Kick-off: three-jaw pneumatic gripper

Builders of small assembly cells want a compact gripper for round parts, carried on a light robot arm. It must centre each part as it grips, from outside or inside a bore. We expect to sell 3,000 a year, at a middle price.

Performance
- Opening stroke: 8 mm on the diameter.
- Opening force: 130 N per jaw at 0.5 MPa, measured 30 mm beyond the finger face.
- Payload: 1.8 kg gripped from outside at 0.5 MPa, with friction of 0.2 at the fingers and a safety factor of 4.
- Duty: 60 cycles a minute, all shift.
- The three jaws must stand within 0.1 mm of one radius, so that fingers can be swapped without shims.

Limits, without fingers and air fittings
- At most 55 mm from mounting face to finger face.
- Everything inside an 80 mm circle with the jaws open.
- Under 450 g.

It must fit
- The arm's adapter: a 42 mm spigot, 1.5 mm high; three screws on a 53 mm circle, either M5 from the front or M6 from behind; a 4 mm dowel pin on the same circle, opposite one screw.
- Existing fingers: an 8 mm wide slot that straddles the jaw, two M4 screws 12 mm apart, and a 3 mm cross key midway between them.
- Two M5 air fittings with 4 mm studs, fed by the cell's 5/2 valve and throttles.
- Round 4 mm cylinder switches, sunk below the surface, to report open and shut.

Surroundings
Filtered air at 0.15 to 0.7 MPa, -20 to 70 °C, indoors with some dust but no coolant or chips.

Our means
We are a machine shop for pneumatic parts. We have no foundry and little money for tooling, and one person assembles these at a bench by hand.

**Design reasoning**

**What the brief asks of the force path**

Opening needs 130 N a jaw. The payload sets the closing force: 1.8 × 9.81 × 4 / (0.2 × 3) = 118 N a jaw. At 0.7 MPa well-greased jaws can open with up to 279 N (decision 3), still 30 mm beyond the finger face. That is the strength case. At 60 cycles a minute it is also a fatigue case.

**Decisions**

1. **One piston drives all three jaws through a wedge.** The piston lies on the gripper's axis. Its stem carries a head with three inclined T-tracks, and each jaw ends in a hook that runs in one track. The track's floor pushes the jaw out and two lips pull it in, so one piece both drives and centres the jaws. Bell-crank levers with arms of 13.9 and 8 mm would give the same ratio. They add three levers and three pins, and bear on lines instead of faces.

2. **The bore is 40 mm.** At 0.5 MPa it pushes with 0.5 × π × 40²/4 = 628 N. A 32 mm bore gives 402 N, which leaves about 109 N a jaw after the losses in decision 3. A 50 mm bore has a radius of 25 mm, but the adapter's M6 threads reach in to 26.5 - 3 = 23.5 mm, so it would cut into them.

3. **The tracks stand at 30° to the axis.** Without friction a jaw gets 628 / 3 / tan 30° = 363 N. With greased faces at a friction of 0.12, I estimate that about 170 N remains at the finger, or 47 per cent, and 140 N at a friction of 0.17. A 38° track starts from 268 N and would keep about 150 N, but only 125 N at 0.17, which misses the 130 N. It would need 5.7 mm of piston travel instead of 7.6, and so save 1.9 mm in both the cylinder and the wedge chamber. At 30°, 7.6 mm of piston moves each jaw 7.6 × tan 30° = 4.39 mm. For strength I take the most that a jaw can give at 0.7 MPa, 150 × tan 44.8° / tan 36.8° × 0.7/0.5 = 279 N.

4. **The full piston area opens the jaws.** The 12 mm stem takes 9 per cent off the pull, which leaves 572 N. The brief asks for more force in opening, so the rear chamber opens and the front chamber shuts.

5. **The jaws slide directly in the body.** Each has a foot 16 mm wide and 6 mm high in a T-slot, with 0.07 mm of play in height before coating. Separate steel rails would add two pieces a jaw. With the jaw open, about 12.6 mm of the foot is still guided. The finger load acts 43.5 mm above the foot's middle, so the peak pressure is at most about 6 × 279 × 43.5 / (7 × 12.6²) = 66 MPa, a quarter of the aluminium's yield strength. The same load bends the jaw's neck with 279 × 40.5 / (8 × 21² / 6) = 19 MPa and, by my estimate, the slot's 7.4 mm roof with less than 30 MPa. The roof's sharp inner corners raise that, and their fatigue strength is still to be worked out. Hard anodising protects the aluminium under the steel foot.

6. **The wedge has its own guides.** When one jaw meets the part alone, it pushes the wedge sideways. Three 13 mm lobes slide in ways 13.08 mm wide and take that load. They also stop the wedge from turning while the piston bolt is tightened. The piston, 39.6 mm wide, floats on its seal.

7. **The piston sets both ends of the stroke.** Its flat rear face meets the cap's 22 mm boss when shut, and its own 22 mm boss meets the dividing wall when open. The wedge stays 0.5 mm clear at either end, so the thin lips never act as stops.

8. **The air passages stay inside the short body.** The rear port, at 8.5 mm, opens into the gap between cap and piston. The front port, at 27.5 mm, lies in the dividing wall, where a 3 mm hole from the cylinder floor meets its airway. Threads 6 mm deep take the 4 mm studs.

9. **Switch grooves run the length of the body.** A magnet ring in the piston works the switches through 4.2 mm of aluminium between bore and groove. Two pairs of grooves leave a choice of side for the leads. The gripper itself holds no cable; hoses and switch leads belong to the cell.

**Making 3,000 a year**

- **Body, aluminium 6061-T6:** sawn from a 64 mm extrusion, turned from both ends, milled and hard anodised. The die forms four undercut grooves that would otherwise be 12,000 milling cuts a year. A die casting needs a costlier tool and a foundry. In steel, a 232 g body would weigh 232 × 7.85/2.7 = 675 g.
- **Jaws, 42CrMo4:** milled from flat bar, hardened, then ground on the guides, hook and key slot. The hook is held to the key slot, so any jaw brings its finger to the same radius.
- **Wedge, 42CrMo4:** turned, lobes milled, and tracks broached to size before hardening. The tracks run right through the head, so a broach can pass. Stem and lobe flanks are ground afterwards. Wire-cutting 9,000 hardened tracks a year would be slow; the price of broaching is up to 0.15 mm of play.
- **Piston and rear cap, 6061-T6:** turned from bar and anodised.
- **Centre cover, stainless 304:** laser cut from 2 mm sheet and countersunk.
- **Bought:** nitrile seals, split magnet ring, M5 × 12 piston bolt, three M3 cover screws, a DIN 472 retaining ring and, loose in the box, two piloted check valves with hand vents, still to be chosen.

**Assembly from both ends**

1. Grease the bore, slots and tracks. Fold the rod seal into its groove.
2. Slide in the jaws and leave them 6.6 mm out.
3. Push the wedge in from the front. Stem and lobes align it, then its lips catch the hooks and draw the jaws shut.
4. Screw on the cover.
5. Fit magnet, seal and bolt O-ring to the piston, push it in from the rear, and bolt it to the stem at 5.1 N m with thread lock.
6. Push in the cap with its O-ring and fit the retaining ring.

The piston, bolt and cap seals can be changed from the rear without touching the jaws. The rod seal needs the wedge out.

**Check against the brief**

The release waits for the wedge's lips, the choice and test of the check valves, and the other open points above and below.

- Stroke 8 mm: met. Piston travel of 6.9 mm would give 8 mm only without play. The hooks' play of 0.03 to 0.15 mm takes 0.1 to 0.4 mm off the diameter when the jaws change direction, and 0.05 mm for each of the five faces that set the stroke takes up to 5 × 0.05 × 2 × tan 30° = 0.29 mm. With 7.6 mm of travel, at least 2 × 4.39 - 0.4 - 0.29 = 8.09 mm remains.
- Opening force 130 N: not shown until tested, as my estimate passes by only 8 per cent. At a friction of 0.17, 38° tracks would leave 125 N. The 30° tracks bring each hook 209 / tan 39.6° - 209 / tan 47.6° = 62 N more, of which friction in the slot leaves about 62 / (1 + 2 × 0.17 × 43.5 / (12.6 × 2/3)) = 22 N at the finger. The taller jaws that they need cost up to 7 N, so 125 + 22 - 7 = 140 N remains.
- Payload 1.8 kg: still open. At a friction of 0.17, 38° tracks would close with only 110 N. The 30° tracks add about 0.91 × 22 = 20 N and the taller jaws cost up to 6 N, which makes 124 N. The closing force of 124 to 150 N would hold 1.9 to 2.3 kg. The lower end is little above the 118 N needed, so it is to be tested at a friction of 0.17.
- 60 cycles a minute: met for speed. At 100 mm/s both strokes take 0.15 s of each second. Endurance fails by estimate at the wedge's lips, which must be thickened before it is tested.
- Jaws within 0.1 mm of one radius: 0.05 mm expected from the tolerances; to be tested on a gauge pin.
- Length 55 mm: met, 52 mm.
- 80 mm circle: met, 72.6 mm over the foot corners with the jaws open.
- 450 g: met. The pieces add up to about 406 g, within the nominal 410 g.
- Adapter, fingers, fittings and switches: met by the sizes. The 42 mm recess is 2 mm deep for the 1.5 mm spigot, with screws and dowel on 53 mm; the jaw is 8 mm wide, with M4 threads 12 mm apart and a 3 mm key slot; the ports are M5 and the switch grooves 4.4 mm wide. Whether the magnet works the switches reliably is to be tested.
- 0.15 to 0.7 MPa and -20 to 70 °C: nitrile seals suit both; starting at low pressure in the cold, through the check valves, is to be tested.
- Middle price and little tooling money: not costed. The pieces, the extrusion die and the broach have to be priced.

**Weak spots I accept, but for the lips, grease, dust and air failure**

- The wedge's lips are the most stressed place. At 0.7 MPa and the largest play, I estimate about 700 MPa at their root with 38° tracks, which is the lower end of the steel's fatigue limit. The 30° tracks load them sin 38° / sin 30° = 1.23 times higher, which makes about 860 MPa. A broken lip drops the part, so the lips must be thickened to a clear margin, which the model below doesn't have yet. The 2 mm walls beside the tracks bend with the lips, so wider lobes, their ways and the place of the cover screws have to be worked out together. The thickened wedge then needs an endurance test before release.
- The forces depend on grease. Run dry, the gripper falls well below its ratings, so a greasing interval has to be set.
- The jaw slots are open to dust. The endurance test has to include it, and must show whether greasing is enough or the slots need wipers.
- Nothing in the gripper itself holds the grip if the air fails, and the part would drop. So two piloted check valves come in the box, one for each port, to trap the air. Each has a hand vent for freeing the part and for emptying both chambers before the retaining ring comes out. The gripper must not run without them. How long the trapped air holds the part is to be tested.
- The stops are metal on metal, so the cell's throttles must slow the piston.
- Only about 0.9 mm of wall remains between the rear port's drilling and the cap's seat.

design.py (build123d, millimetres) builds the pieces and their assembly, and ends with product, the parts list, where each made piece names the folder of its shop programs. Its other words: bodies: what moves as one, the first standing still; joints: a tree, each at 0 in the pose drawn; flexible: thin and springy; stops: copies that meet at the end of a range; loops: pins that close a linkage; order: each copy with the way it comes from, and how far; show: about six seconds of the product at work; stands: false if it is held, hung or bolted down; mounted: what a wall, door or bench holds; along: threaded on before the wire is fixed; part_of: the larger machine; yearly: how many are made in a year; spec: the ratings, loads, sizes and flows of such a product; aside: pushed off its place meanwhile; drives: what moves each axis; tools: tool points with their payload; tolerances: datums, sizes and fits that matter, by piece.

FILE: design.py
"""Three-jaw pneumatic wedge gripper: bore 40, 8 mm of stroke on the diameter, double acting."""

import math

from build123d import *


# Heights are counted from the rear face, angles from the mounting hole between the ports, with the jaws shut.
STROKE = 7.6  # of the piston; each jaw moves 4.4, which leaves 8 on the diameter after play and tolerances
PRESSURE, TOP_PRESSURE = 0.5, 0.7  # MPa
JAW_FORCE, GRIP_AT = 130, 30  # N a jaw when opening at the rated pressure, this far from the finger face
PEAK_FORCE = 279  # N, the most that a well-greased jaw gives there at the top pressure
JAW_ANGLES = (60, 180, 300)
MOUNT_ANGLES = (0, 120, 240)
ROLL = 10
EDGE = 0.3  # broken edges and lead-ins
PITCH = {3: 0.5, 4: 0.7, 5: 0.8, 6: 1.0}  # ISO 261 coarse threads
DRILL_POINT = 140
HARD_COAT, PHOSPHATE = 0.025, 0.005  # the body's anodising, half of which grows outward, and the jaws' coat

# Body, outside
BODY_D, BODY_L = 62, 49
NOSE_D = 62.5  # the guide end is turned in the second chucking
STEP_Z, RUNOUT_W, RUNOUT_D = 32.5, 0.8, 61.4  # the run-out at the step between the two diameters
FACE_D, BEVEL_L = 56.4, 2
PROFILE_D = 64  # the extruded bar
SENSOR_ANGLES = (100, 140, 220, 260)
SENSOR_R, SENSOR_D, SENSOR_NECK, SENSOR_LIP_R = 26.4, 4.4, 3.3, 0.8  # C-slot for round 4 mm cylinder switches
FLARE_R, FLARE_ANGLE = 29.5, 35  # the mouth of the groove opens out
MOUNT_PCD, MOUNT_D = 53, 5.1  # passes M5 socket screws from the front
POCKET_W, POCKET_DEPTH, POCKET_FILLET = 9.5, 9.5, 0.5
POCKET_FLARE_R = 30.2  # from here out, the lips of the pocket are chamfered
REAR_THREAD, REAR_THREAD_L = 6, 12  # M6, for mounting from behind
DOWEL_D, DOWEL_DEPTH, DOWEL_ANGLE = 4 + HARD_COAT, 4, 180  # 4 H9 once anodised, for an ISO 2338 pin
DOWEL_PILOT_D, DOWEL_PILOT_DEPTH = 3.8, 4.7
PORTS = {"open": (20, 8.5), "shut": (-20, 27.5)}  # angle and height
PORT_THREAD, PORT_THREAD_L = 5, 6  # ISO 16030 air port M5 x 0.8, for a fitting with a 4 mm stud
SPOT_D, SPOT_DEPTH, PORT_MOUTH = 9.5, 1, 6
AIRWAY_D = 1.5  # from each port toward the axis
FEED_D, FEED_R, FEED_DEPTH = 3, 17, 2.6  # the front airway lies in the dividing wall, and is met from the cylinder's floor

# Body, inside
BORE_D, BORE_END = 40, 25.9
MOUTH_D, MOUTH_END, BORE_LEAD = 41, 9.3, 1.1  # the piston seal passes the rear airway free, then meets its lead-in
RECESS_D, RECESS_DEPTH = 42, 2  # the locating recess, H9 once anodised
SEAT_D, SEAT_END = RECESS_D + HARD_COAT, 7.5  # it runs on as the seat of the cap
SHOULDER_L = 0.5  # the seat ends in a slope, which stops the cap by its chamfer and through which the rear airway opens
SEAT_LEAD_R, SEAT_LEAD = 0.4, 0.7  # lead-ins for the cap O-ring, at the mouth and behind the ring's groove
CLIP_GROOVE_D, CLIP_GROOVE_W = 44.5, 1.85  # DIN 472 for a 42 bore
ROD_D = 12
GLAND_D, GLAND_Z, GLAND_W = 16, 27.1, 2.15  # groove of the rod seal; the stem's guide is 0.9 long behind it and 3.95 ahead
CHAMBER_D, CHAMBER_Z = 17, 33.5  # room of the wedge's hub
WAY_END, WAY_FILLET = 14, 3.2  # a way for each lobe of the wedge, between the cover screws
COVER_SEAT_D, COVER_SEAT_EDGE = 32, 0.2

# Jaw and its T-slot
FIT_ROOM = 0.02  # for the coat and the scatter of grinding
JAW_W, JAW_IN, JAW_OUT = 8 - FIT_ROOM, 10, 31  # the flanks locate the finger; they are 8 h9 once coated
JAW_Z, JAW_H = 35.5, 16.5
FOOT_W, FOOT_H = 16, 6
FOOT_IN, FOOT_FILLET = 13, 3.2  # inner end of the foot
FINGER_THREAD, FINGER_THREAD_L, FINGER_PITCH = 4, 8, 12  # M4 for the finger
FINGER_MOUTH = 4.4
KEY_W, KEY_DEPTH = 3 + FIT_ROOM, 2  # cross slot for the finger's DIN 6885 key; it is 3 H9 once coated
JAW_MID = (JAW_IN + JAW_OUT) / 2
PAD_EDGE = 0.2
ROOT_FILLET = 0.5  # between flank and foot; the roof of the slot is chamfered to clear it
JAW_LEAD = 0.7  # on the corners that enter the slot
GUIDE_PLAY = 0.07  # before the coats, which take 0.03 of it
NECK_W = JAW_W + GUIDE_PLAY
SLOT_W, SLOT_H = FOOT_W + 0.4, FOOT_H + GUIDE_PLAY
SLOT_END_R, SLOT_END_AT = 7.5, 14.5  # the T-slot's round inner end
RELIEF = 1  # the neck runs on below the foot as a grease channel

# Hook of the jaw and track of the wedge
TRACK_ANGLE = 30  # from the axis
TRACK_R = 6.6  # radius at which the pushing face meets the jaw's underside
HOOK_TIP, HOOK_H, TIP_ANGLE = 1.5, 11.1, 30  # the three tips are pointed, to meet near the axis
HOOK_T, WEB_W, HOOK_GROOVE = 2.2, 3.2, 3.7  # flange, web and the groove for the wedge's lip
TRACK_PLAY, TRACK_FILLET = 0.1, 0.5  # the radius is at every root of hook and track
TRACK_H, TRACK_W, TRACK_NECK = HOOK_T + TRACK_PLAY, JAW_W + 2 * TRACK_FILLET, WEB_W + 2 * TRACK_FILLET
HOOK_ENTRY = 6.6  # the jaws stand this far out to take the wedge; 0.6 either way, the hooks still find the tracks

# Wedge: three lobes on a stem
END_GAP = 0.5  # to the chamber's floor when shut, and to the cover when open
WEDGE_Z, HEAD_H = 15.8, 4.9
STEM_L = CHAMBER_Z + END_GAP - WEDGE_Z
STEM_D, STEM_LEAD = ROD_D - 0.05, 0.9
HEAD_D, LOBE_W, LOBE_FILLET = 24.5, 13, 2.6  # the ground flanks of the lobes guide and clock the head
LOBE_BEVEL = 2  # the backs of the lips clear the grooves of the hook
WAY_W = LOBE_W + 0.08  # before the coat
UNDERCUT_W, UNDERCUT_D = 1, 10.8  # round run-out for the grinding wheel
BOLT_THREAD, BOLT_L, BOLT_THREAD_L = 5, 12, 9

# Piston
PISTON_Z, PISTON_D, PISTON_RIM_L = 9, BORE_D - 0.4, 8.9  # it floats on its seal, clear of the bore
PISTON_L = BORE_END - STROKE - PISTON_Z
BOSS_D = 22  # the bosses of piston and cap are the stops
PILOT_DEPTH = PISTON_Z + PISTON_L - WEDGE_Z
SEAL_GROOVE_D, SEAL_GROOVE_Z, SEAL_GROOVE_W = 35.8, 1.2, 3.15
MAGNET_D, MAGNET_BORE, MAGNET_W, MAGNET_SPLIT = 39.2, 32, 2, 0.5  # a split ring, opened to go into its groove
MAGNET_GROOVE_Z, MAGNET_GROOVE_W = 5.55, 2.15
BOLT_HOLE_D, BOLT_HEAD_ROOM, BOLT_SEAT_Z = 5.5, 9.5, 2.4
BOLT_RING_SEAT_D, BOLT_RING_SEAT_DEPTH = 8.6, 1.2  # the bolt is the seat's inner wall

# Rear cap
CAP_D, CAP_RIM_L = RECESS_D - 0.05, 3.8
CAP_GROOVE_D, CAP_GROOVE_Z, CAP_GROOVE_W = 39.6, 0.9, 2
CAP_RECESS = 3  # takes the head of the piston bolt

# Centre cover
COVER_D = COVER_SEAT_D - 0.4
COVER_T = 2  # leaves a land under the countersinks
COVER_Z = BODY_L - COVER_T
NOTCH_W, NOTCH_IN, NOTCH_FILLET = JAW_W + 0.6, JAW_IN - 0.7, 0.5
SCREW_PCD, SCREW_HOLE_D, SINK_D = 22.5, 3.6, 6.3  # ISO 15065 countersink
SCREW_THREAD, SCREW_L, SCREW_THREAD_L = 3, 6, 5  # ISO 7046 M3

# Bought parts
PISTON_SEAL, CAP_RING, BOLT_RING = (35.5, 2.5), (39, 1.5), (5, 1.5)  # O-rings, bore and cord
ROD_SEAL_H, ROD_SEAL_LIP = 2, 0.2  # each lip stands out by this before fitting
CLIP_T, CLIP_LUG, CLIP_B, CLIP_HOLE, CLIP_GAP = 1.75, 5.9, 4.1, 2.5, 7.1
CAP_Z = RECESS_DEPTH + CLIP_T
CAP_L = PISTON_Z - CAP_Z
SCREW_HEAD_D, CROSS_L, CROSS_W, CROSS_DEPTH = 5.5, 3.4, 0.7, 1.7
CROSS_TURNS = (0, 10, 5)
BOLT_HEAD_D, BOLT_HEAD_H, BOLT_KEY, BOLT_KEY_DEPTH = 8.5, 5, 4, 2.75

UP = (Align.CENTER, Align.CENTER, Align.MIN)
DOWN = (Align.CENTER, Align.CENTER, Align.MAX)


def drill_depth(d, thread_l):
    """Depth of the full core diameter of a blind tapped hole."""
    return thread_l + 2 * PITCH[d]


def point_length(d):
    return d / 2 / math.tan(math.radians(DRILL_POINT / 2))


def tapped_hole(d, thread_l, mouth):
    """A blind tapped hole from z = 0 downward: countersink, thread, core and drill point."""
    core, depth = d - PITCH[d], drill_depth(d, thread_l)
    with BuildPart() as hole:
        with BuildSketch(Plane.XZ):
            Polygon((0, 0), (0, -depth - point_length(core)), (core / 2, -depth), (core / 2, -thread_l), (d / 2, -thread_l),
                    (d / 2, (d - mouth) / 2), (mouth / 2, 0), align=None)
        revolve(axis=Axis.Z)
    return hole.part


def track_plane(z, angle=0):
    """The pushing face of a track, for a jaw whose underside is at z: x runs down the slope, z is square to it."""
    return Plane(Rot(0, 0, angle) * Pos(TRACK_R, 0, z) * Rot(0, 90 - TRACK_ANGLE, 0))


def across(track):
    """The plane of a track's section: x runs across the track, y rises from its face."""
    return Plane(track.origin, x_dir=track.y_dir, z_dir=track.x_dir)


def port_plane(angle, z):
    """The spot face of a port, z pointing out of the body."""
    return Plane(Rot(0, 0, angle) * Pos(BODY_D / 2 - SPOT_DEPTH, 0, z) * Rot(0, 90, 0))


def mouth_half(r):
    """Half the width of a sensor groove's flared mouth, r from the axis."""
    return SENSOR_NECK / 2 + (r - FLARE_R) * math.tan(math.radians(FLARE_ANGLE))


def body_section(d):
    """The extruded section: a round of diameter d with the four sensor grooves."""
    mouth = [(0, SENSOR_NECK / 2), (FLARE_R - SENSOR_R, SENSOR_NECK / 2), (d / 2 - SENSOR_R, mouth_half(d / 2))]
    with BuildSketch() as section:
        Circle(d / 2)
        with Locations(*[Rot(0, 0, a) * Pos(SENSOR_R, 0) for a in SENSOR_ANGLES]):
            Circle(SENSOR_D / 2, mode=Mode.SUBTRACT)
            Polygon(*[(x, -y) for x, y in mouth], *reversed(mouth), align=None, mode=Mode.SUBTRACT)
        fillet([v for v in section.vertices() if SENSOR_R < math.hypot(v.X, v.Y) < FLARE_R + EDGE], SENSOR_LIP_R)
    return section.sketch


def mounting_pocket():
    """The room for a mounting screw's head, open to the side; z = 0 is its floor."""
    half, flare = POCKET_W / 2, POCKET_FLARE_R - MOUNT_PCD / 2
    with BuildPart() as pocket:
        with BuildSketch() as plan:
            Circle(half)
            Polygon((0, -half), (flare, -half), (flare + half, -POCKET_W), (flare + half, POCKET_W), (flare, half), (0, half), align=None)
            fillet(plan.vertices().group_by(Axis.X)[-2], POCKET_FILLET)
        extrude(amount=POCKET_DEPTH)
        fillet(pocket.edges().group_by(Axis.Z)[0], POCKET_FILLET)
    return pocket.part


def lobe_way():
    """The way in which the wedge's lobe along +x slides, with a lead-in at its mouth."""
    with BuildPart() as room:
        with BuildSketch(Plane.XY.offset(CHAMBER_Z)) as plan:
            Rectangle(WAY_END, WAY_W, align=(Align.MIN, Align.CENTER))
            fillet(plan.vertices().group_by(Axis.X)[-1], WAY_FILLET)
        extrude(amount=COVER_Z - EDGE - CHAMBER_Z)
        extrude(room.faces().sort_by(Axis.Z)[-1], amount=EDGE, taper=-45)
    return room.part


def guide_slot():
    """The T-slot of the jaw that lies along +x."""
    with BuildPart() as slot:
        with BuildSketch(Plane.XY.offset(JAW_Z)) as wide:
            with Locations((SLOT_END_AT - SLOT_END_R, 0)):
                Rectangle(BODY_D / 2, SLOT_W, align=(Align.MIN, Align.CENTER))
            fillet(wide.vertices().group_by(Axis.X)[0], SLOT_END_R)
        extrude(amount=SLOT_H)
        with Locations((0, 0, JAW_Z - RELIEF)):
            Box(BODY_D, NECK_W, JAW_H, align=(Align.MIN, Align.CENTER, Align.MIN))
        with BuildSketch(Plane.YZ.offset(SLOT_END_AT - SLOT_END_R)):
            with Locations((0, JAW_Z + SLOT_H)):
                Trapezoid(NECK_W + 2 * ROOT_FILLET, ROOT_FILLET, 45, align=(Align.CENTER, Align.MIN))
        extrude(amount=BODY_D / 2)
    return slot.part


def make_body():
    section, pocket, slot, room = body_section(PROFILE_D), mounting_pocket(), guide_slot(), lobe_way()
    screw_hole = tapped_hole(SCREW_THREAD, SCREW_THREAD_L, SCREW_THREAD + 0.2)
    port = tapped_hole(PORT_THREAD, PORT_THREAD_L, PORT_MOUTH)
    outer, seat, bore, rod = BODY_D / 2, SEAT_D / 2, BORE_D / 2, ROD_D / 2
    groove_end, floor = RECESS_DEPTH + CLIP_GROOVE_W, BODY_L - POCKET_DEPTH
    with BuildPart() as body:
        with BuildSketch(Plane.XZ):  # the turned outline, outside from the rear to the front, then inside back again
            Polygon((seat + SEAT_LEAD_R, 0), (outer - EDGE, 0), (outer, EDGE), (outer, STEP_Z), (RUNOUT_D / 2, STEP_Z),
                    (RUNOUT_D / 2, STEP_Z + RUNOUT_W), (NOSE_D / 2, STEP_Z + RUNOUT_W), (NOSE_D / 2, BODY_L - BEVEL_L),
                    (FACE_D / 2, BODY_L), (COVER_SEAT_D / 2 + COVER_SEAT_EDGE, BODY_L), (COVER_SEAT_D / 2, BODY_L - COVER_SEAT_EDGE),
                    (COVER_SEAT_D / 2, COVER_Z), (CHAMBER_D / 2, COVER_Z), (CHAMBER_D / 2, CHAMBER_Z), (rod + EDGE, CHAMBER_Z), (rod, CHAMBER_Z - EDGE),
                    (rod, GLAND_Z + GLAND_W), (GLAND_D / 2, GLAND_Z + GLAND_W), (GLAND_D / 2, GLAND_Z), (rod, GLAND_Z),
                    (rod, BORE_END + EDGE), (rod + EDGE, BORE_END), (bore, BORE_END), (bore, MOUTH_END + BORE_LEAD),
                    (MOUTH_D / 2, MOUTH_END), (MOUTH_D / 2, SEAT_END + SHOULDER_L), (seat, SEAT_END), (seat, groove_end + SEAT_LEAD),
                    (seat + SEAT_LEAD_R, groove_end), (CLIP_GROOVE_D / 2, groove_end), (CLIP_GROOVE_D / 2, RECESS_DEPTH),
                    (seat, RECESS_DEPTH), (seat, SEAT_LEAD), align=None)
        revolve(axis=Axis.Z)
        extrude(section, amount=BODY_L, mode=Mode.INTERSECT)  # sensor grooves
        with Locations(*[Rot(0, 0, a) for a in JAW_ANGLES]):
            add(slot, mode=Mode.SUBTRACT)
            add(room, mode=Mode.SUBTRACT)
        with Locations(*[Rot(0, 0, a) * Pos(MOUNT_PCD / 2, 0) for a in MOUNT_ANGLES]):
            Cylinder(MOUNT_D / 2, floor, align=UP, mode=Mode.SUBTRACT)
            Cylinder(REAR_THREAD / 2, REAR_THREAD_L, align=UP, mode=Mode.SUBTRACT)
            Cone(REAR_THREAD / 2 + EDGE, REAR_THREAD / 2, EDGE, align=UP, mode=Mode.SUBTRACT)
            with Locations((0, 0, floor)):
                add(pocket, mode=Mode.SUBTRACT)
                Cone(MOUNT_D / 2, MOUNT_D / 2 + EDGE, EDGE, align=DOWN, mode=Mode.SUBTRACT)
        with Locations(*[Rot(0, 0, a) * Pos(SCREW_PCD / 2, 0, COVER_Z) for a in MOUNT_ANGLES]):
            add(screw_hole, mode=Mode.SUBTRACT)
        with Locations(Rot(0, 0, DOWEL_ANGLE) * Pos(MOUNT_PCD / 2, 0)):
            Cylinder(DOWEL_D / 2, DOWEL_DEPTH, align=UP, mode=Mode.SUBTRACT)
            Cone(DOWEL_D / 2 + EDGE, DOWEL_D / 2, EDGE, align=UP, mode=Mode.SUBTRACT)
            Cylinder(DOWEL_PILOT_D / 2, DOWEL_PILOT_DEPTH, align=UP, mode=Mode.SUBTRACT)
            with Locations((0, 0, DOWEL_PILOT_DEPTH)):
                Cone(DOWEL_PILOT_D / 2, 0, point_length(DOWEL_PILOT_D), align=UP, mode=Mode.SUBTRACT)
        with Locations(*[port_plane(*place).location for place in PORTS.values()]):
            Cylinder(SPOT_D / 2, 2 * SPOT_DEPTH, align=UP, mode=Mode.SUBTRACT)
            add(port, mode=Mode.SUBTRACT)
            Cylinder(AIRWAY_D / 2, outer - SPOT_DEPTH - FEED_R, align=DOWN, mode=Mode.SUBTRACT)
        with Locations(Rot(0, 0, PORTS["shut"][0]) * Pos(FEED_R, 0, BORE_END)):
            Cylinder(FEED_D / 2, FEED_DEPTH, align=UP, mode=Mode.SUBTRACT)
            with Locations((0, 0, FEED_DEPTH)):
                Cone(FEED_D / 2, 0, point_length(FEED_D), align=UP, mode=Mode.SUBTRACT)
    return body.part


def make_jaw():
    """Along +x from the gripper's axis; z = 0 is the underside of the foot."""
    finger_hole = tapped_hole(FINGER_THREAD, FINGER_THREAD_L, FINGER_MOUTH)
    with BuildPart() as jaw:
        with BuildSketch(Plane.YZ.offset(HOOK_TIP)) as tee:
            Rectangle(FOOT_W, FOOT_H, align=(Align.CENTER, Align.MIN))
            Rectangle(JAW_W, JAW_H, align=(Align.CENTER, Align.MIN))
            fillet([v for v in tee.vertices() if abs(v.Y - FOOT_H) < EDGE and abs(v.X) < FOOT_W / 2 - EDGE], ROOT_FILLET)
        extrude(amount=JAW_OUT - HOOK_TIP)
        with BuildSketch() as plan:  # the foot ends short of the hook
            with Locations((FOOT_IN, 0)):
                Rectangle(JAW_OUT - FOOT_IN, FOOT_W, align=(Align.MIN, Align.CENTER))
            with Locations((HOOK_TIP, 0)):
                Rectangle(FOOT_IN - HOOK_TIP, JAW_W, align=(Align.MIN, Align.CENTER))
            fillet(plan.vertices().group_by(Axis.X)[1].sort_by(Axis.Y)[1:3], FOOT_FILLET)
            chamfer([v for v in plan.vertices() if v.X < JAW_MID and abs(v.Y) > FOOT_W / 2 - EDGE], JAW_LEAD)
            with Locations(Pos(HOOK_TIP, 0) * Rot(0, 0, 90)):  # the pointed tip
                Trapezoid(WEB_W + 2 * JAW_OUT / math.tan(math.radians(TIP_ANGLE)), JAW_OUT, TIP_ANGLE, align=(Align.CENTER, Align.MAX), mode=Mode.INTERSECT)
        extrude(amount=JAW_H, mode=Mode.INTERSECT)
        with BuildSketch(Plane.XZ):  # the hook passes under the cover
            with Locations((JAW_IN, HOOK_H)):
                RectangleRounded(JAW_IN, JAW_H, ROOT_FILLET, align=(Align.MAX, Align.MIN))
        extrude(amount=JAW_W, both=True, mode=Mode.SUBTRACT)
        with Locations((JAW_MID, 0, JAW_H)):
            Box(KEY_W, JAW_W, KEY_DEPTH, align=DOWN, mode=Mode.SUBTRACT)
        chamfer(jaw.edges().group_by(Axis.Z)[-1], PAD_EDGE)
        with Locations(*[(JAW_MID + side * FINGER_PITCH / 2, 0, JAW_H) for side in (-1, 1)]):
            add(finger_hole, mode=Mode.SUBTRACT)
        split(bisect_by=track_plane(0))  # the face that the wedge pushes
        with BuildSketch(across(track_plane(0))):  # grooves for the lips that pull
            with Locations(*[(side * (WEB_W + FOOT_W) / 2, HOOK_T) for side in (-1, 1)]):
                RectangleRounded(FOOT_W, HOOK_GROOVE, TRACK_FILLET, align=(Align.CENTER, Align.MIN))
        extrude(amount=JAW_H, both=True, mode=Mode.SUBTRACT)
    return jaw.part


def track_floor(angle=0):
    """The floor of a track, in the wedge."""
    return track_plane(JAW_Z - WEDGE_Z, angle).offset(-TRACK_PLAY / 2)


def make_wedge():
    """z = 0 is the end of the stem."""
    bolt_hole = tapped_hole(BOLT_THREAD, BOLT_THREAD_L, BOLT_THREAD + 0.4)
    stem, head, top = STEM_D / 2, HEAD_D / 2, STEM_L + HEAD_H
    with BuildPart() as wedge:
        with BuildSketch(Plane.XZ):
            Polygon((0, 0), (stem - EDGE, 0), (stem, STEM_LEAD), (stem, STEM_L), (head - EDGE, STEM_L), (head, STEM_L + EDGE), (head, top), (0, top), align=None)
            with Locations((UNDERCUT_D / 2, STEM_L)):
                SlotOverall(2 * UNDERCUT_W, UNDERCUT_W, align=(Align.MIN, Align.MAX), mode=Mode.SUBTRACT)
        revolve(axis=Axis.Z)
        with Locations(Rot(180, 0, 0)):
            add(bolt_hole, mode=Mode.SUBTRACT)
        with BuildSketch() as lobes:
            with Locations(*[Rot(0, 0, a) for a in JAW_ANGLES]):
                Rectangle(HEAD_D, LOBE_W, align=(Align.MIN, Align.CENTER))
            fillet([v for v in lobes.vertices() if math.hypot(v.X, v.Y) < head], LOBE_FILLET)
        extrude(amount=top, mode=Mode.INTERSECT)
        with BuildSketch(*[Plane(Rot(0, 0, a) * Plane.XZ.location) for a in JAW_ANGLES]):
            Polygon((head - LOBE_BEVEL, top), (head, top - LOBE_BEVEL), (head, top), align=None)
        extrude(amount=LOBE_W, both=True, mode=Mode.SUBTRACT)
        # The tracks are broached to size before hardening, not wire-cut after it
        with BuildSketch(*[across(track_floor(a)) for a in JAW_ANGLES]):
            RectangleRounded(TRACK_W, TRACK_H, TRACK_FILLET, align=(Align.CENTER, Align.MIN))
            Rectangle(TRACK_NECK, TRACK_H + HOOK_GROOVE, align=(Align.CENTER, Align.MIN))
        extrude(amount=head, both=True, mode=Mode.SUBTRACT)
    return wedge.part


def make_piston():
    """z = 0 is the face toward the cap."""
    rim, pilot, floor = PISTON_D / 2, ROD_D / 2, PISTON_L - PILOT_DEPTH
    with BuildPart() as piston:
        with BuildSketch(Plane.XZ):
            Polygon((BOLT_HEAD_ROOM / 2, 0), (rim - EDGE, 0), (rim, EDGE), (rim, PISTON_RIM_L - EDGE), (rim - EDGE, PISTON_RIM_L),
                    (BOSS_D / 2, PISTON_RIM_L), (BOSS_D / 2, PISTON_L), (pilot + EDGE, PISTON_L), (pilot, PISTON_L - EDGE), (pilot, floor),
                    (BOLT_RING_SEAT_D / 2, floor), (BOLT_RING_SEAT_D / 2, floor - BOLT_RING_SEAT_DEPTH),
                    (BOLT_HOLE_D / 2, floor - BOLT_RING_SEAT_DEPTH), (BOLT_HOLE_D / 2, BOLT_SEAT_Z), (BOLT_HEAD_ROOM / 2, BOLT_SEAT_Z), align=None)
            with Locations((SEAL_GROOVE_D / 2, SEAL_GROOVE_Z)):
                Rectangle(rim, SEAL_GROOVE_W, align=Align.MIN, mode=Mode.SUBTRACT)
            with Locations((MAGNET_BORE / 2, MAGNET_GROOVE_Z)):
                Rectangle(rim, MAGNET_GROOVE_W, align=Align.MIN, mode=Mode.SUBTRACT)
        revolve(axis=Axis.Z)
    return piston.part


def make_rear_cap():
    """z = 0 is the outer face."""
    rim = CAP_D / 2
    with BuildPart() as cap:
        with BuildSketch(Plane.XZ):
            Polygon((0, 0), (rim, 0), (rim, CAP_RIM_L - EDGE), (rim - EDGE, CAP_RIM_L), (BOSS_D / 2, CAP_RIM_L), (BOSS_D / 2, CAP_L),
                    (BOLT_HEAD_ROOM / 2, CAP_L), (BOLT_HEAD_ROOM / 2, CAP_L - CAP_RECESS), (0, CAP_L - CAP_RECESS), align=None)
            with Locations((CAP_GROOVE_D / 2, CAP_GROOVE_Z)):
                Rectangle(rim, CAP_GROOVE_W, align=Align.MIN, mode=Mode.SUBTRACT)
        revolve(axis=Axis.Z)
    return cap.part


def make_centre_cover():
    with BuildPart() as cover:
        with BuildSketch() as blank:
            Circle(COVER_D / 2)
            with Locations(*[Rot(0, 0, a) * Pos(NOTCH_IN, 0) for a in JAW_ANGLES]):
                RectangleRounded(COVER_D, NOTCH_W, NOTCH_FILLET, align=(Align.MIN, Align.CENTER), mode=Mode.SUBTRACT)
        extrude(amount=COVER_T)
        with Locations(*[Rot(0, 0, a) * Pos(SCREW_PCD / 2, 0, COVER_T) for a in MOUNT_ANGLES]):
            CounterSinkHole(SCREW_HOLE_D / 2, SINK_D / 2, counter_sink_angle=90)
    return cover.part


def make_cover_screw():
    """Countersunk, cross recessed; z = 0 is the top of the head."""
    head, shank = SCREW_HEAD_D / 2, SCREW_THREAD / 2
    with BuildPart() as screw:
        with BuildSketch(Plane.XZ):
            Polygon((0, 0), (0, -SCREW_L), (shank - EDGE, -SCREW_L), (shank, EDGE - SCREW_L), (shank, shank - SINK_D / 2),
                    (head, head - SINK_D / 2), (head, 0), align=None)
        revolve(axis=Axis.Z)
        with BuildSketch(Plane.XZ, Plane.YZ):
            Polygon((-CROSS_L / 2, 0), (-CROSS_W / 2, -CROSS_DEPTH), (CROSS_W / 2, -CROSS_DEPTH), (CROSS_L / 2, 0), align=None)
        extrude(amount=CROSS_W / 2, both=True, mode=Mode.SUBTRACT)
        with BuildSketch():
            RegularPolygon(CROSS_L / 3, 4)
        extrude(amount=-CROSS_DEPTH, taper=15, mode=Mode.SUBTRACT)
    return screw.part


def make_piston_bolt():
    with BuildPart() as bolt:
        Cylinder(BOLT_HEAD_D / 2, BOLT_HEAD_H, align=UP)
        chamfer(bolt.edges().sort_by(Axis.Z)[-1], EDGE)
        Cylinder(BOLT_THREAD / 2, BOLT_L, align=DOWN)
        chamfer(bolt.edges().sort_by(Axis.Z)[0], 2 * EDGE)
        with BuildSketch(Plane.XY.offset(BOLT_HEAD_H)):
            RegularPolygon(BOLT_KEY / 2, 6, major_radius=False)
        extrude(amount=-BOLT_KEY_DEPTH, mode=Mode.SUBTRACT)
    return bolt.part


def make_o_ring(bore, cord):
    # round as sold, neither stretched nor squeezed
    with BuildPart() as ring:
        Torus((bore + cord) / 2, cord / 2)
    return ring.part


def make_rod_seal():
    """A U-cup with its heel at z = 0 and its lips toward +z, drawn free."""
    inner, outer, h = ROD_D / 2, GLAND_D / 2, ROD_SEAL_H
    middle, lip = (inner + outer) / 2, ROD_SEAL_LIP
    with BuildPart() as seal:
        with BuildSketch(Plane.XZ):
            Polygon((inner + lip / 2, 0), (outer - lip / 2, 0), (outer, h / 2), (outer + lip, h - lip), (outer - 2 * lip, h), (middle + lip, h / 2),
                    (middle - lip, h / 2), (inner + 2 * lip, h), (inner - lip, h - lip), (inner, h / 2), align=None)
        revolve(axis=Axis.Z)
    return seal.part


def make_magnet():
    with BuildPart() as magnet:
        with BuildSketch():
            Circle(MAGNET_D / 2)
            Circle(MAGNET_BORE / 2, mode=Mode.SUBTRACT)
            Rectangle(MAGNET_D, MAGNET_SPLIT, align=(Align.MIN, Align.CENTER), mode=Mode.SUBTRACT)
        extrude(amount=MAGNET_W)
    return magnet.part


def make_retaining_ring():
    outer = CLIP_GROOVE_D / 2  # it presses on the groove's floor
    reach, across = outer - CLIP_LUG + CLIP_HOLE, CLIP_GAP / 2 + CLIP_HOLE
    turn = math.asin(across / reach)
    with BuildPart() as ring:
        with BuildSketch() as flat:
            Circle(outer + CLIP_B)
            with Locations((0, -0.2 * CLIP_B)):
                Circle(outer - 0.8 * CLIP_B, mode=Mode.SUBTRACT)  # off centre: the ring thins toward its lugs
            with Locations(Rot(0, 0, math.degrees(turn)) * Pos(-CLIP_GAP / 4, -outer)):
                Rectangle(2 * CLIP_HOLE + CLIP_GAP / 2, 2 * CLIP_LUG)
            mirror(about=Plane.YZ)
            Circle(outer, mode=Mode.INTERSECT)
            Rectangle(CLIP_GAP, 2 * outer, align=(Align.CENTER, Align.MAX), mode=Mode.SUBTRACT)
            fillet(flat.vertices(), 0.2 * CLIP_B)
            with Locations(*[(side * across, -reach * math.cos(turn)) for side in (-1, 1)]):
                Circle(CLIP_HOLE / 2, mode=Mode.SUBTRACT)  # for the pliers
        extrude(amount=CLIP_T)
    return ring.part


AXIS_HEIGHT = math.sqrt((NOSE_D / 2) ** 2 - mouth_half(NOSE_D / 2) ** 2)
LYING = Pos(0, 0, AXIS_HEIGHT) * Rot(90, 0, 0) * Rot(0, 0, ROLL)
FRONT, REAR = [0, -1, 0], [0, 1, 0]


def at(z, angle=0, r=0):
    """A place in the gripper by height, angle and radius."""
    return LYING * Rot(0, 0, angle) * Pos(r, 0, z)


def point(z, angle=0, r=0):
    return list(at(z, angle, r).position)


def way(angle, outward=1, forward=0):
    return list(at(forward, angle, outward).position - at(0).position)


def on_track(track, y, height):
    """A point of a track or hook where the two bear: y across it, height over its pushing face."""
    return track.from_local_coords((-HOOK_T / 2, y, height))


def round_jaws(x, y, z):
    """A point beside each of the three jaws' axes, on both sides."""
    return [list((Rot(0, 0, a) * Pos(x, side * y, z)).position) for a in JAW_ANGLES for side in (-1, 1)]


if __name__ == "__main__":
    jaw, screw = make_jaw(), make_cover_screw()
    turned_over = Rot(180, 0, 0)
    assembly = Compound(children=[
        at(0) * make_body(),  # Body-1
        *[at(JAW_Z, a) * jaw for a in JAW_ANGLES],  # Jaw
        at(WEDGE_Z) * make_wedge(),  # Wedge-1
        at(PISTON_Z) * make_piston(),  # Piston-1
        at(CAP_Z) * make_rear_cap(),  # Rear cap-1
        at(COVER_Z) * make_centre_cover(),  # Centre cover-1
        *[at(BODY_L, a, SCREW_PCD / 2) * Rot(0, 0, turn - a) * screw for a, turn in zip(MOUNT_ANGLES, CROSS_TURNS)],  # Cover screw, thread lock
        at(PISTON_Z + BOLT_SEAT_Z) * turned_over * make_piston_bolt(),  # Piston bolt, thread lock-1
        at(PISTON_Z + MAGNET_GROOVE_Z + (MAGNET_GROOVE_W - MAGNET_W) / 2) * make_magnet(),  # Magnet-1
        at(PISTON_Z + SEAL_GROOVE_Z + SEAL_GROOVE_W / 2) * make_o_ring(*PISTON_SEAL),  # Piston seal-1
        at(GLAND_Z + GLAND_W) * turned_over * make_rod_seal(),  # Rod seal-1
        at(WEDGE_Z - BOLT_RING_SEAT_DEPTH / 2) * make_o_ring(*BOLT_RING),  # Bolt O-ring-1
        at(CAP_Z + CAP_GROOVE_Z + CAP_GROOVE_W / 2) * make_o_ring(*CAP_RING),  # Cap O-ring-1
        at(RECESS_DEPTH) * make_retaining_ring(),  # Retaining ring-1
    ])

PISTON_AREA = math.pi * BORE_D**2 / 4
JAW_TRAVEL = STROKE * math.tan(math.radians(TRACK_ANGLE))
JAWS = {n: angle for n, angle in enumerate(JAW_ANGLES, 1)}
SCREWS = [f"Cover screw, thread lock-{n}" for n in (1, 2, 3)]
BOLT = "Piston bolt, thread lock-1"
GUIDE_FACES = [((NECK_W + SLOT_W) / 4, JAW_Z), ((NECK_W + SLOT_W) / 4, JAW_Z + SLOT_H), (NECK_W / 2, COVER_Z)]  # floor, roof and flank
LIP_Y = (TRACK_NECK + JAW_W) / 4  # middle of the band in which a lip bears
NITRILE = {"material": "rubber NBR", "finish": "black rubber"}

product = {
    "name": "Three-jaw pneumatic gripper, bore 40",
    "yearly": 3000,
    "pieces": {
        "Body": {"folder": "body", "material": "aluminium 6061-T6", "finish": "silver anodised aluminium"},
        "Jaw": {"folder": "jaw", "material": "alloy steel 42CrMo4", "finish": "#8a888a steel"},
        "Wedge": {"folder": "wedge", "material": "alloy steel 42CrMo4", "finish": "blackened steel"},
        "Piston": {"folder": "piston", "material": "aluminium 6061-T6", "finish": "anodised aluminium"},
        "Rear cap": {"folder": "rear_cap", "material": "aluminium 6061-T6", "finish": "anodised aluminium"},
        "Centre cover": {"folder": "centre_cover", "material": "stainless steel 304", "finish": "stainless steel"},
        "Cover screw, thread lock": {"bought": "countersunk screw ISO 7046 M3 x 6, cross recess", "material": "steel", "finish": "zinc steel", "grams": 0.4,
                                     "threads": [{"male": True, "d": SCREW_THREAD, "pitch": PITCH[SCREW_THREAD],
                                                  "from": [0, 0, (SCREW_THREAD - SINK_D) / 2], "to": [0, 0, -SCREW_L]}]},
        "Piston bolt, thread lock": {"bought": f"ISO4762 M{BOLT_THREAD}x{BOLT_L}", "material": "stainless steel 304", "finish": "stainless steel"},
        "Magnet": {"bought": f"flexible rubber-bonded NdFeB magnet ring {MAGNET_D} x {MAGNET_BORE} x {MAGNET_W}, split", "material": "rubber",
                   "finish": "dark grey rubber", "grams": 4},
        "Piston seal": {"bought": "ORING {}x{}".format(*PISTON_SEAL), **NITRILE},
        "Rod seal": {"bought": "pneumatic rod seal 12 x 16 x 2, nitrile u-cup, 10 bar", "grams": 0.2, **NITRILE},
        "Bolt O-ring": {"bought": "ORING {}x{}".format(*BOLT_RING), **NITRILE},
        "Cap O-ring": {"bought": "ORING {}x{}".format(*CAP_RING), **NITRILE},
        "Retaining ring": {"bought": "bore circlip DIN 472 42 x 1.75, groove 44.5 x 1.85", "material": "spring steel",
                           "finish": "blackened spring steel", "grams": 5.4, "flexible": True},
    },
    "bodies": {
        "body": ["Body-1"],
        "piston": ["Piston-1", "Wedge-1", BOLT, "Magnet-1", "Piston seal-1", "Bolt O-ring-1"],
        **{f"jaw {n}": [f"Jaw-{n}"] for n in JAWS},
    },
    "joints": [
        {"name": "piston", "type": "slide", "on": "body", "moves": "piston", "at": point(CHAMBER_Z), "axis": FRONT, "range": [0, STROKE]},
        *[{"name": f"jaw {n}", "type": "slide", "on": "body", "moves": f"jaw {n}", "at": point(JAW_Z + FOOT_H / 2, a, JAW_MID), "axis": way(a),
           "range": [0, JAW_TRAVEL]} for n, a in JAWS.items()],
    ],
    "stops": [
        {"joint": "piston", "at": 0, "between": ["Piston-1", "Rear cap-1"]},
        {"joint": "piston", "at": STROKE, "between": ["Piston-1", "Body-1"]},
    ],
    "loops": [{"between": ["piston", f"jaw {n}"], "type": "slot", "at": list((LYING * Pos(on_track(track_plane(JAW_Z, a), 0, HOOK_T / 2))).position),
               "axis": way(a + 90), "along": way(a, math.sin(math.radians(TRACK_ANGLE)), -math.cos(math.radians(TRACK_ANGLE)))} for n, a in JAWS.items()],
    # Air is the only supply: 0.15 to 0.7 MPa from an outside 5/2 valve, through a piloted check valve at each port. The rear port opens the jaws, the front port shuts them.
    # At the rated pressure and a friction of 0.17 to 0.12, a 30 mm finger closes with 124 to 150 N and opens with 140 to 170 N.
    # The ratings are those of the push; the pull is 9 per cent less, by the area of the stem
    "drives": [{"joint": "piston", "by": ["Body-1", "Piston-1"], "rated": round(PRESSURE * PISTON_AREA), "peak": round(TOP_PRESSURE * PISTON_AREA), "speed": 100}],
    "tools": [{"on": "Jaw-1", "at": point(JAW_Z + JAW_H, JAWS[1], JAW_MID), "payload_kg": 1.8}],
    "order": [  # bore, seals, guides and tracks are greased as they go together
        {"put": ["Body-1"]},
        {"put": ["Rod seal-1"], "from": REAR, "travel": 35},  # it is folded to go into its groove
        *[{"put": [f"Jaw-{n}"], "from": way(a), "travel": 35} for n, a in JAWS.items()],
        # The jaws are left standing out. Stem and lobes enter their guides first, which centre and clock the wedge; the hooks' tips
        # then lie under the mouths of the tracks, and as the wedge is pushed straight home its lips draw all three jaws shut.
        {"put": ["Wedge-1"], "from": FRONT, "travel": 40, "aside": {f"Jaw-{n}": way(a, HOOK_ENTRY) for n, a in JAWS.items()}},
        {"put": ["Centre cover-1"], "from": FRONT, "travel": 15},
        {"put": SCREWS, "from": FRONT, "travel": 15},  # 0.6 N m
        {"group": "piston", "steps": [
            {"put": ["Piston-1"]},
            {"put": ["Magnet-1"], "from": FRONT, "travel": 15},  # it is spread at its split to pass the rim
            {"put": ["Piston seal-1"], "from": REAR, "travel": 15},
            {"put": ["Bolt O-ring-1"], "from": FRONT, "travel": 15},
        ]},
        {"put": ["@piston"], "from": REAR, "travel": 30},
        {"put": [BOLT], "from": REAR, "travel": 35},  # 5.1 N m; the lobes keep the wedge from turning
        {"group": "cap", "steps": [{"put": ["Rear cap-1"]}, {"put": ["Cap O-ring-1"], "from": FRONT, "travel": 10}]},
        {"put": ["@cap"], "from": REAR, "travel": 15},
        {"put": ["Retaining ring-1"], "from": REAR, "travel": 10},  # it is squeezed with pliers to pass the recess
    ],
    "show": [
        {"move": {"piston": STROKE}, "seconds": 1.2},
        {"move": {"piston": 0}, "seconds": 1.2},
        {"move": {"piston": STROKE}, "seconds": 0.8},
        {"move": {"piston": 0}, "seconds": 0.8},
        *[{"move": {"piston": end}, "seconds": 0.5} for end in (STROKE, 0, STROKE, 0)],  # at its rated 60 cycles a minute
    ],
    "tolerances": {  # as finished, before the coats
        "Body": {"general": "ISO 2768-mK", "datums": [[0, -MOUNT_PCD / 2, 0], [SEAT_D / 2, 0, RECESS_DEPTH / 2]], "features": [
            {"at": [SEAT_D / 2, 0, RECESS_DEPTH / 2], "size": "H9"},
            {"at": [SEAT_D / 2, 0, SEAT_END - 1], "size": "H9", "ra": 1.6},
            {"at": [0, BORE_D / 2, (MOUTH_END + BORE_END) / 2], "size": "H8", "position": 0.02, "ra": 0.4},
            *[{"at": [ROD_D / 2, 0, z], "size": "H7", "position": 0.02, "ra": 0.8} for z in (GLAND_Z - EDGE, CHAMBER_Z - 2)],
            {"at": [GLAND_D / 2, 0, GLAND_Z + GLAND_W / 2], "size": "H9", "ra": 1.6},
            {"at": [-MOUNT_PCD / 2, 0, DOWEL_DEPTH / 2], "size": "H9", "position": 0.1},
            *[{"at": p, "place": 0.012} for y, z in GUIDE_FACES for p in round_jaws(JAW_MID, y, z)],
            *[{"at": p, "place": 0.012} for p in round_jaws(CHAMBER_D / 2, WAY_W / 2, JAW_Z - RELIEF)],
            # the faces that set the ends of the stroke and the wedge's end gaps
            *[{"at": [r, 0, z], "place": 0.05} for r, z in (((SEAT_D + CLIP_GROOVE_D) / 4, RECESS_DEPTH), (BOSS_D / 2, BORE_END),
                                                           ((ROD_D + CHAMBER_D) / 4, CHAMBER_Z), (COVER_D / 2 - 1, COVER_Z))],
        ]},
        # Flanks, hook and key slot are ground; the hook is held to the key slot, so that any jaw brings its finger to the same radius.
        "Jaw": {"general": "ISO 2768-fH", "datums": [[JAW_MID, 0, 0], [JAW_MID, JAW_W / 2, HOOK_H], [JAW_MID - KEY_W / 2, 0, JAW_H - KEY_DEPTH / 2]], "features": [
            {"at": [JAW_MID, -JAW_W / 2, HOOK_H], "place": 0.01},
            *[{"at": [JAW_MID, side * (JAW_W + FOOT_W) / 4, FOOT_H], "place": 0.01} for side in (-1, 1)],
            {"at": [JAW_MID + KEY_W / 2, 0, JAW_H - KEY_DEPTH / 2], "place": 0.01},
            *[{"at": list(on_track(track_plane(0), y, h)), "place": 0.01, "ra": 0.8} for y, h in ((0, 0), (-LIP_Y, HOOK_T), (LIP_Y, HOOK_T))],
        ]},
        # A hook has 0.03 to 0.15 of play in its track once coated, and the three jaws stand within 0.05 of one radius.
        "Wedge": {"general": "ISO 2768-fH", "datums": [[(BOLT_RING_SEAT_D + STEM_D) / 4, 0, 0], [STEM_D / 2, 0, STEM_L / 2]], "features": [
            {"at": [STEM_D / 2, 0, STEM_L / 2], "size": "h6", "ra": 0.4},
            *[{"at": list(on_track(track_floor(a), y, h)), "place": 0.02, "ra": 1.6} for a in JAW_ANGLES for y, h in ((0, 0), (-LIP_Y, TRACK_H), (LIP_Y, TRACK_H))],
            *[{"at": p, "place": 0.008, "ra": 0.4} for p in round_jaws(CHAMBER_D / 2, LOBE_W / 2, STEM_L + HEAD_H / 2)],
            *[{"at": [r, 0, z], "place": 0.05} for r, z in ((ROD_D / 2 + 1, STEM_L), (0, STEM_L + HEAD_H))],
        ]},
        "Piston": {"general": "ISO 2768-fH", "datums": [[(BOLT_RING_SEAT_D + ROD_D) / 4, 0, PISTON_L - PILOT_DEPTH], [ROD_D / 2, 0, PISTON_L - PILOT_DEPTH / 2]], "features": [
            {"at": [ROD_D / 2, 0, PISTON_L - PILOT_DEPTH / 2], "size": "H7"},
            *[{"at": [PISTON_D / 2, 0, z], "size": "h9", "position": 0.02} for z in (SEAL_GROOVE_Z / 2, MAGNET_GROOVE_Z - 2 * EDGE, PISTON_RIM_L - 2 * EDGE)],
            {"at": [SEAL_GROOVE_D / 2, 0, SEAL_GROOVE_Z + SEAL_GROOVE_W / 2], "size": "h9", "position": 0.02, "ra": 1.6},
            *[{"at": [BOSS_D / 2 - 1, 0, z], "place": 0.05} for z in (0, PISTON_L)],
        ]},
        "Rear cap": {"general": "ISO 2768-fH", "datums": [[0, CAP_D / 2 - CLIP_B / 2, 0], [CAP_D / 2, 0, CAP_GROOVE_Z / 2]], "features": [
            *[{"at": [CAP_D / 2, 0, z], "size": "h8"} for z in (CAP_GROOVE_Z / 2, CAP_RIM_L - 2 * EDGE)],
            {"at": [CAP_GROOVE_D / 2, 0, CAP_GROOVE_Z + CAP_GROOVE_W / 2], "size": "h9", "ra": 1.6},
            {"at": [BOSS_D / 2 - 1, 0, CAP_L], "place": 0.05},
        ]},
    },
    "stands": False,
    "mounted": ["Body-1"],  # on the arm's adapter, by three M5 screws from the front or three M6 from behind
    "part_of": "robot arm",
    "spec": {
        "size": [BODY_D, JAW_Z + JAW_H, BODY_D],
        "grams": 410,  # without fingers
        "celsius": [-20, 70],
        "mates": [["Body-1", f"PCD {MOUNT_PCD}"], ["Body-1", f"M{PORT_THREAD}"], ["Body-1", f"M{REAR_THREAD}"], ["Jaw-1", f"M{FINGER_THREAD}"]],
        "work": [{"drive": "piston", "by": "fluid", "out": "jaw 1", "travel": JAW_TRAVEL, "newtons": JAW_FORCE, "rated": round(PRESSURE * PISTON_AREA)}],
        "loads": [
            {"in": "Body-1", "bar": 10 * TOP_PRESSURE},
            *[{"on": f"Jaw-{n}", "newtons": PEAK_FORCE, "way": way(a, -1), "at": point(JAW_Z + JAW_H + GRIP_AT, a, JAW_MID)}
              for n, a in JAWS.items()],
        ],
        "flows": [{"of": "air", "bar": 10 * TOP_PRESSURE, "in": point(z, a, BODY_D / 2 - SPOT_DEPTH - 1), "out": point(min(z, BORE_END - 2), a, FEED_R), "bore": 1.2}
                  for a, z in PORTS.values()],
    },
}
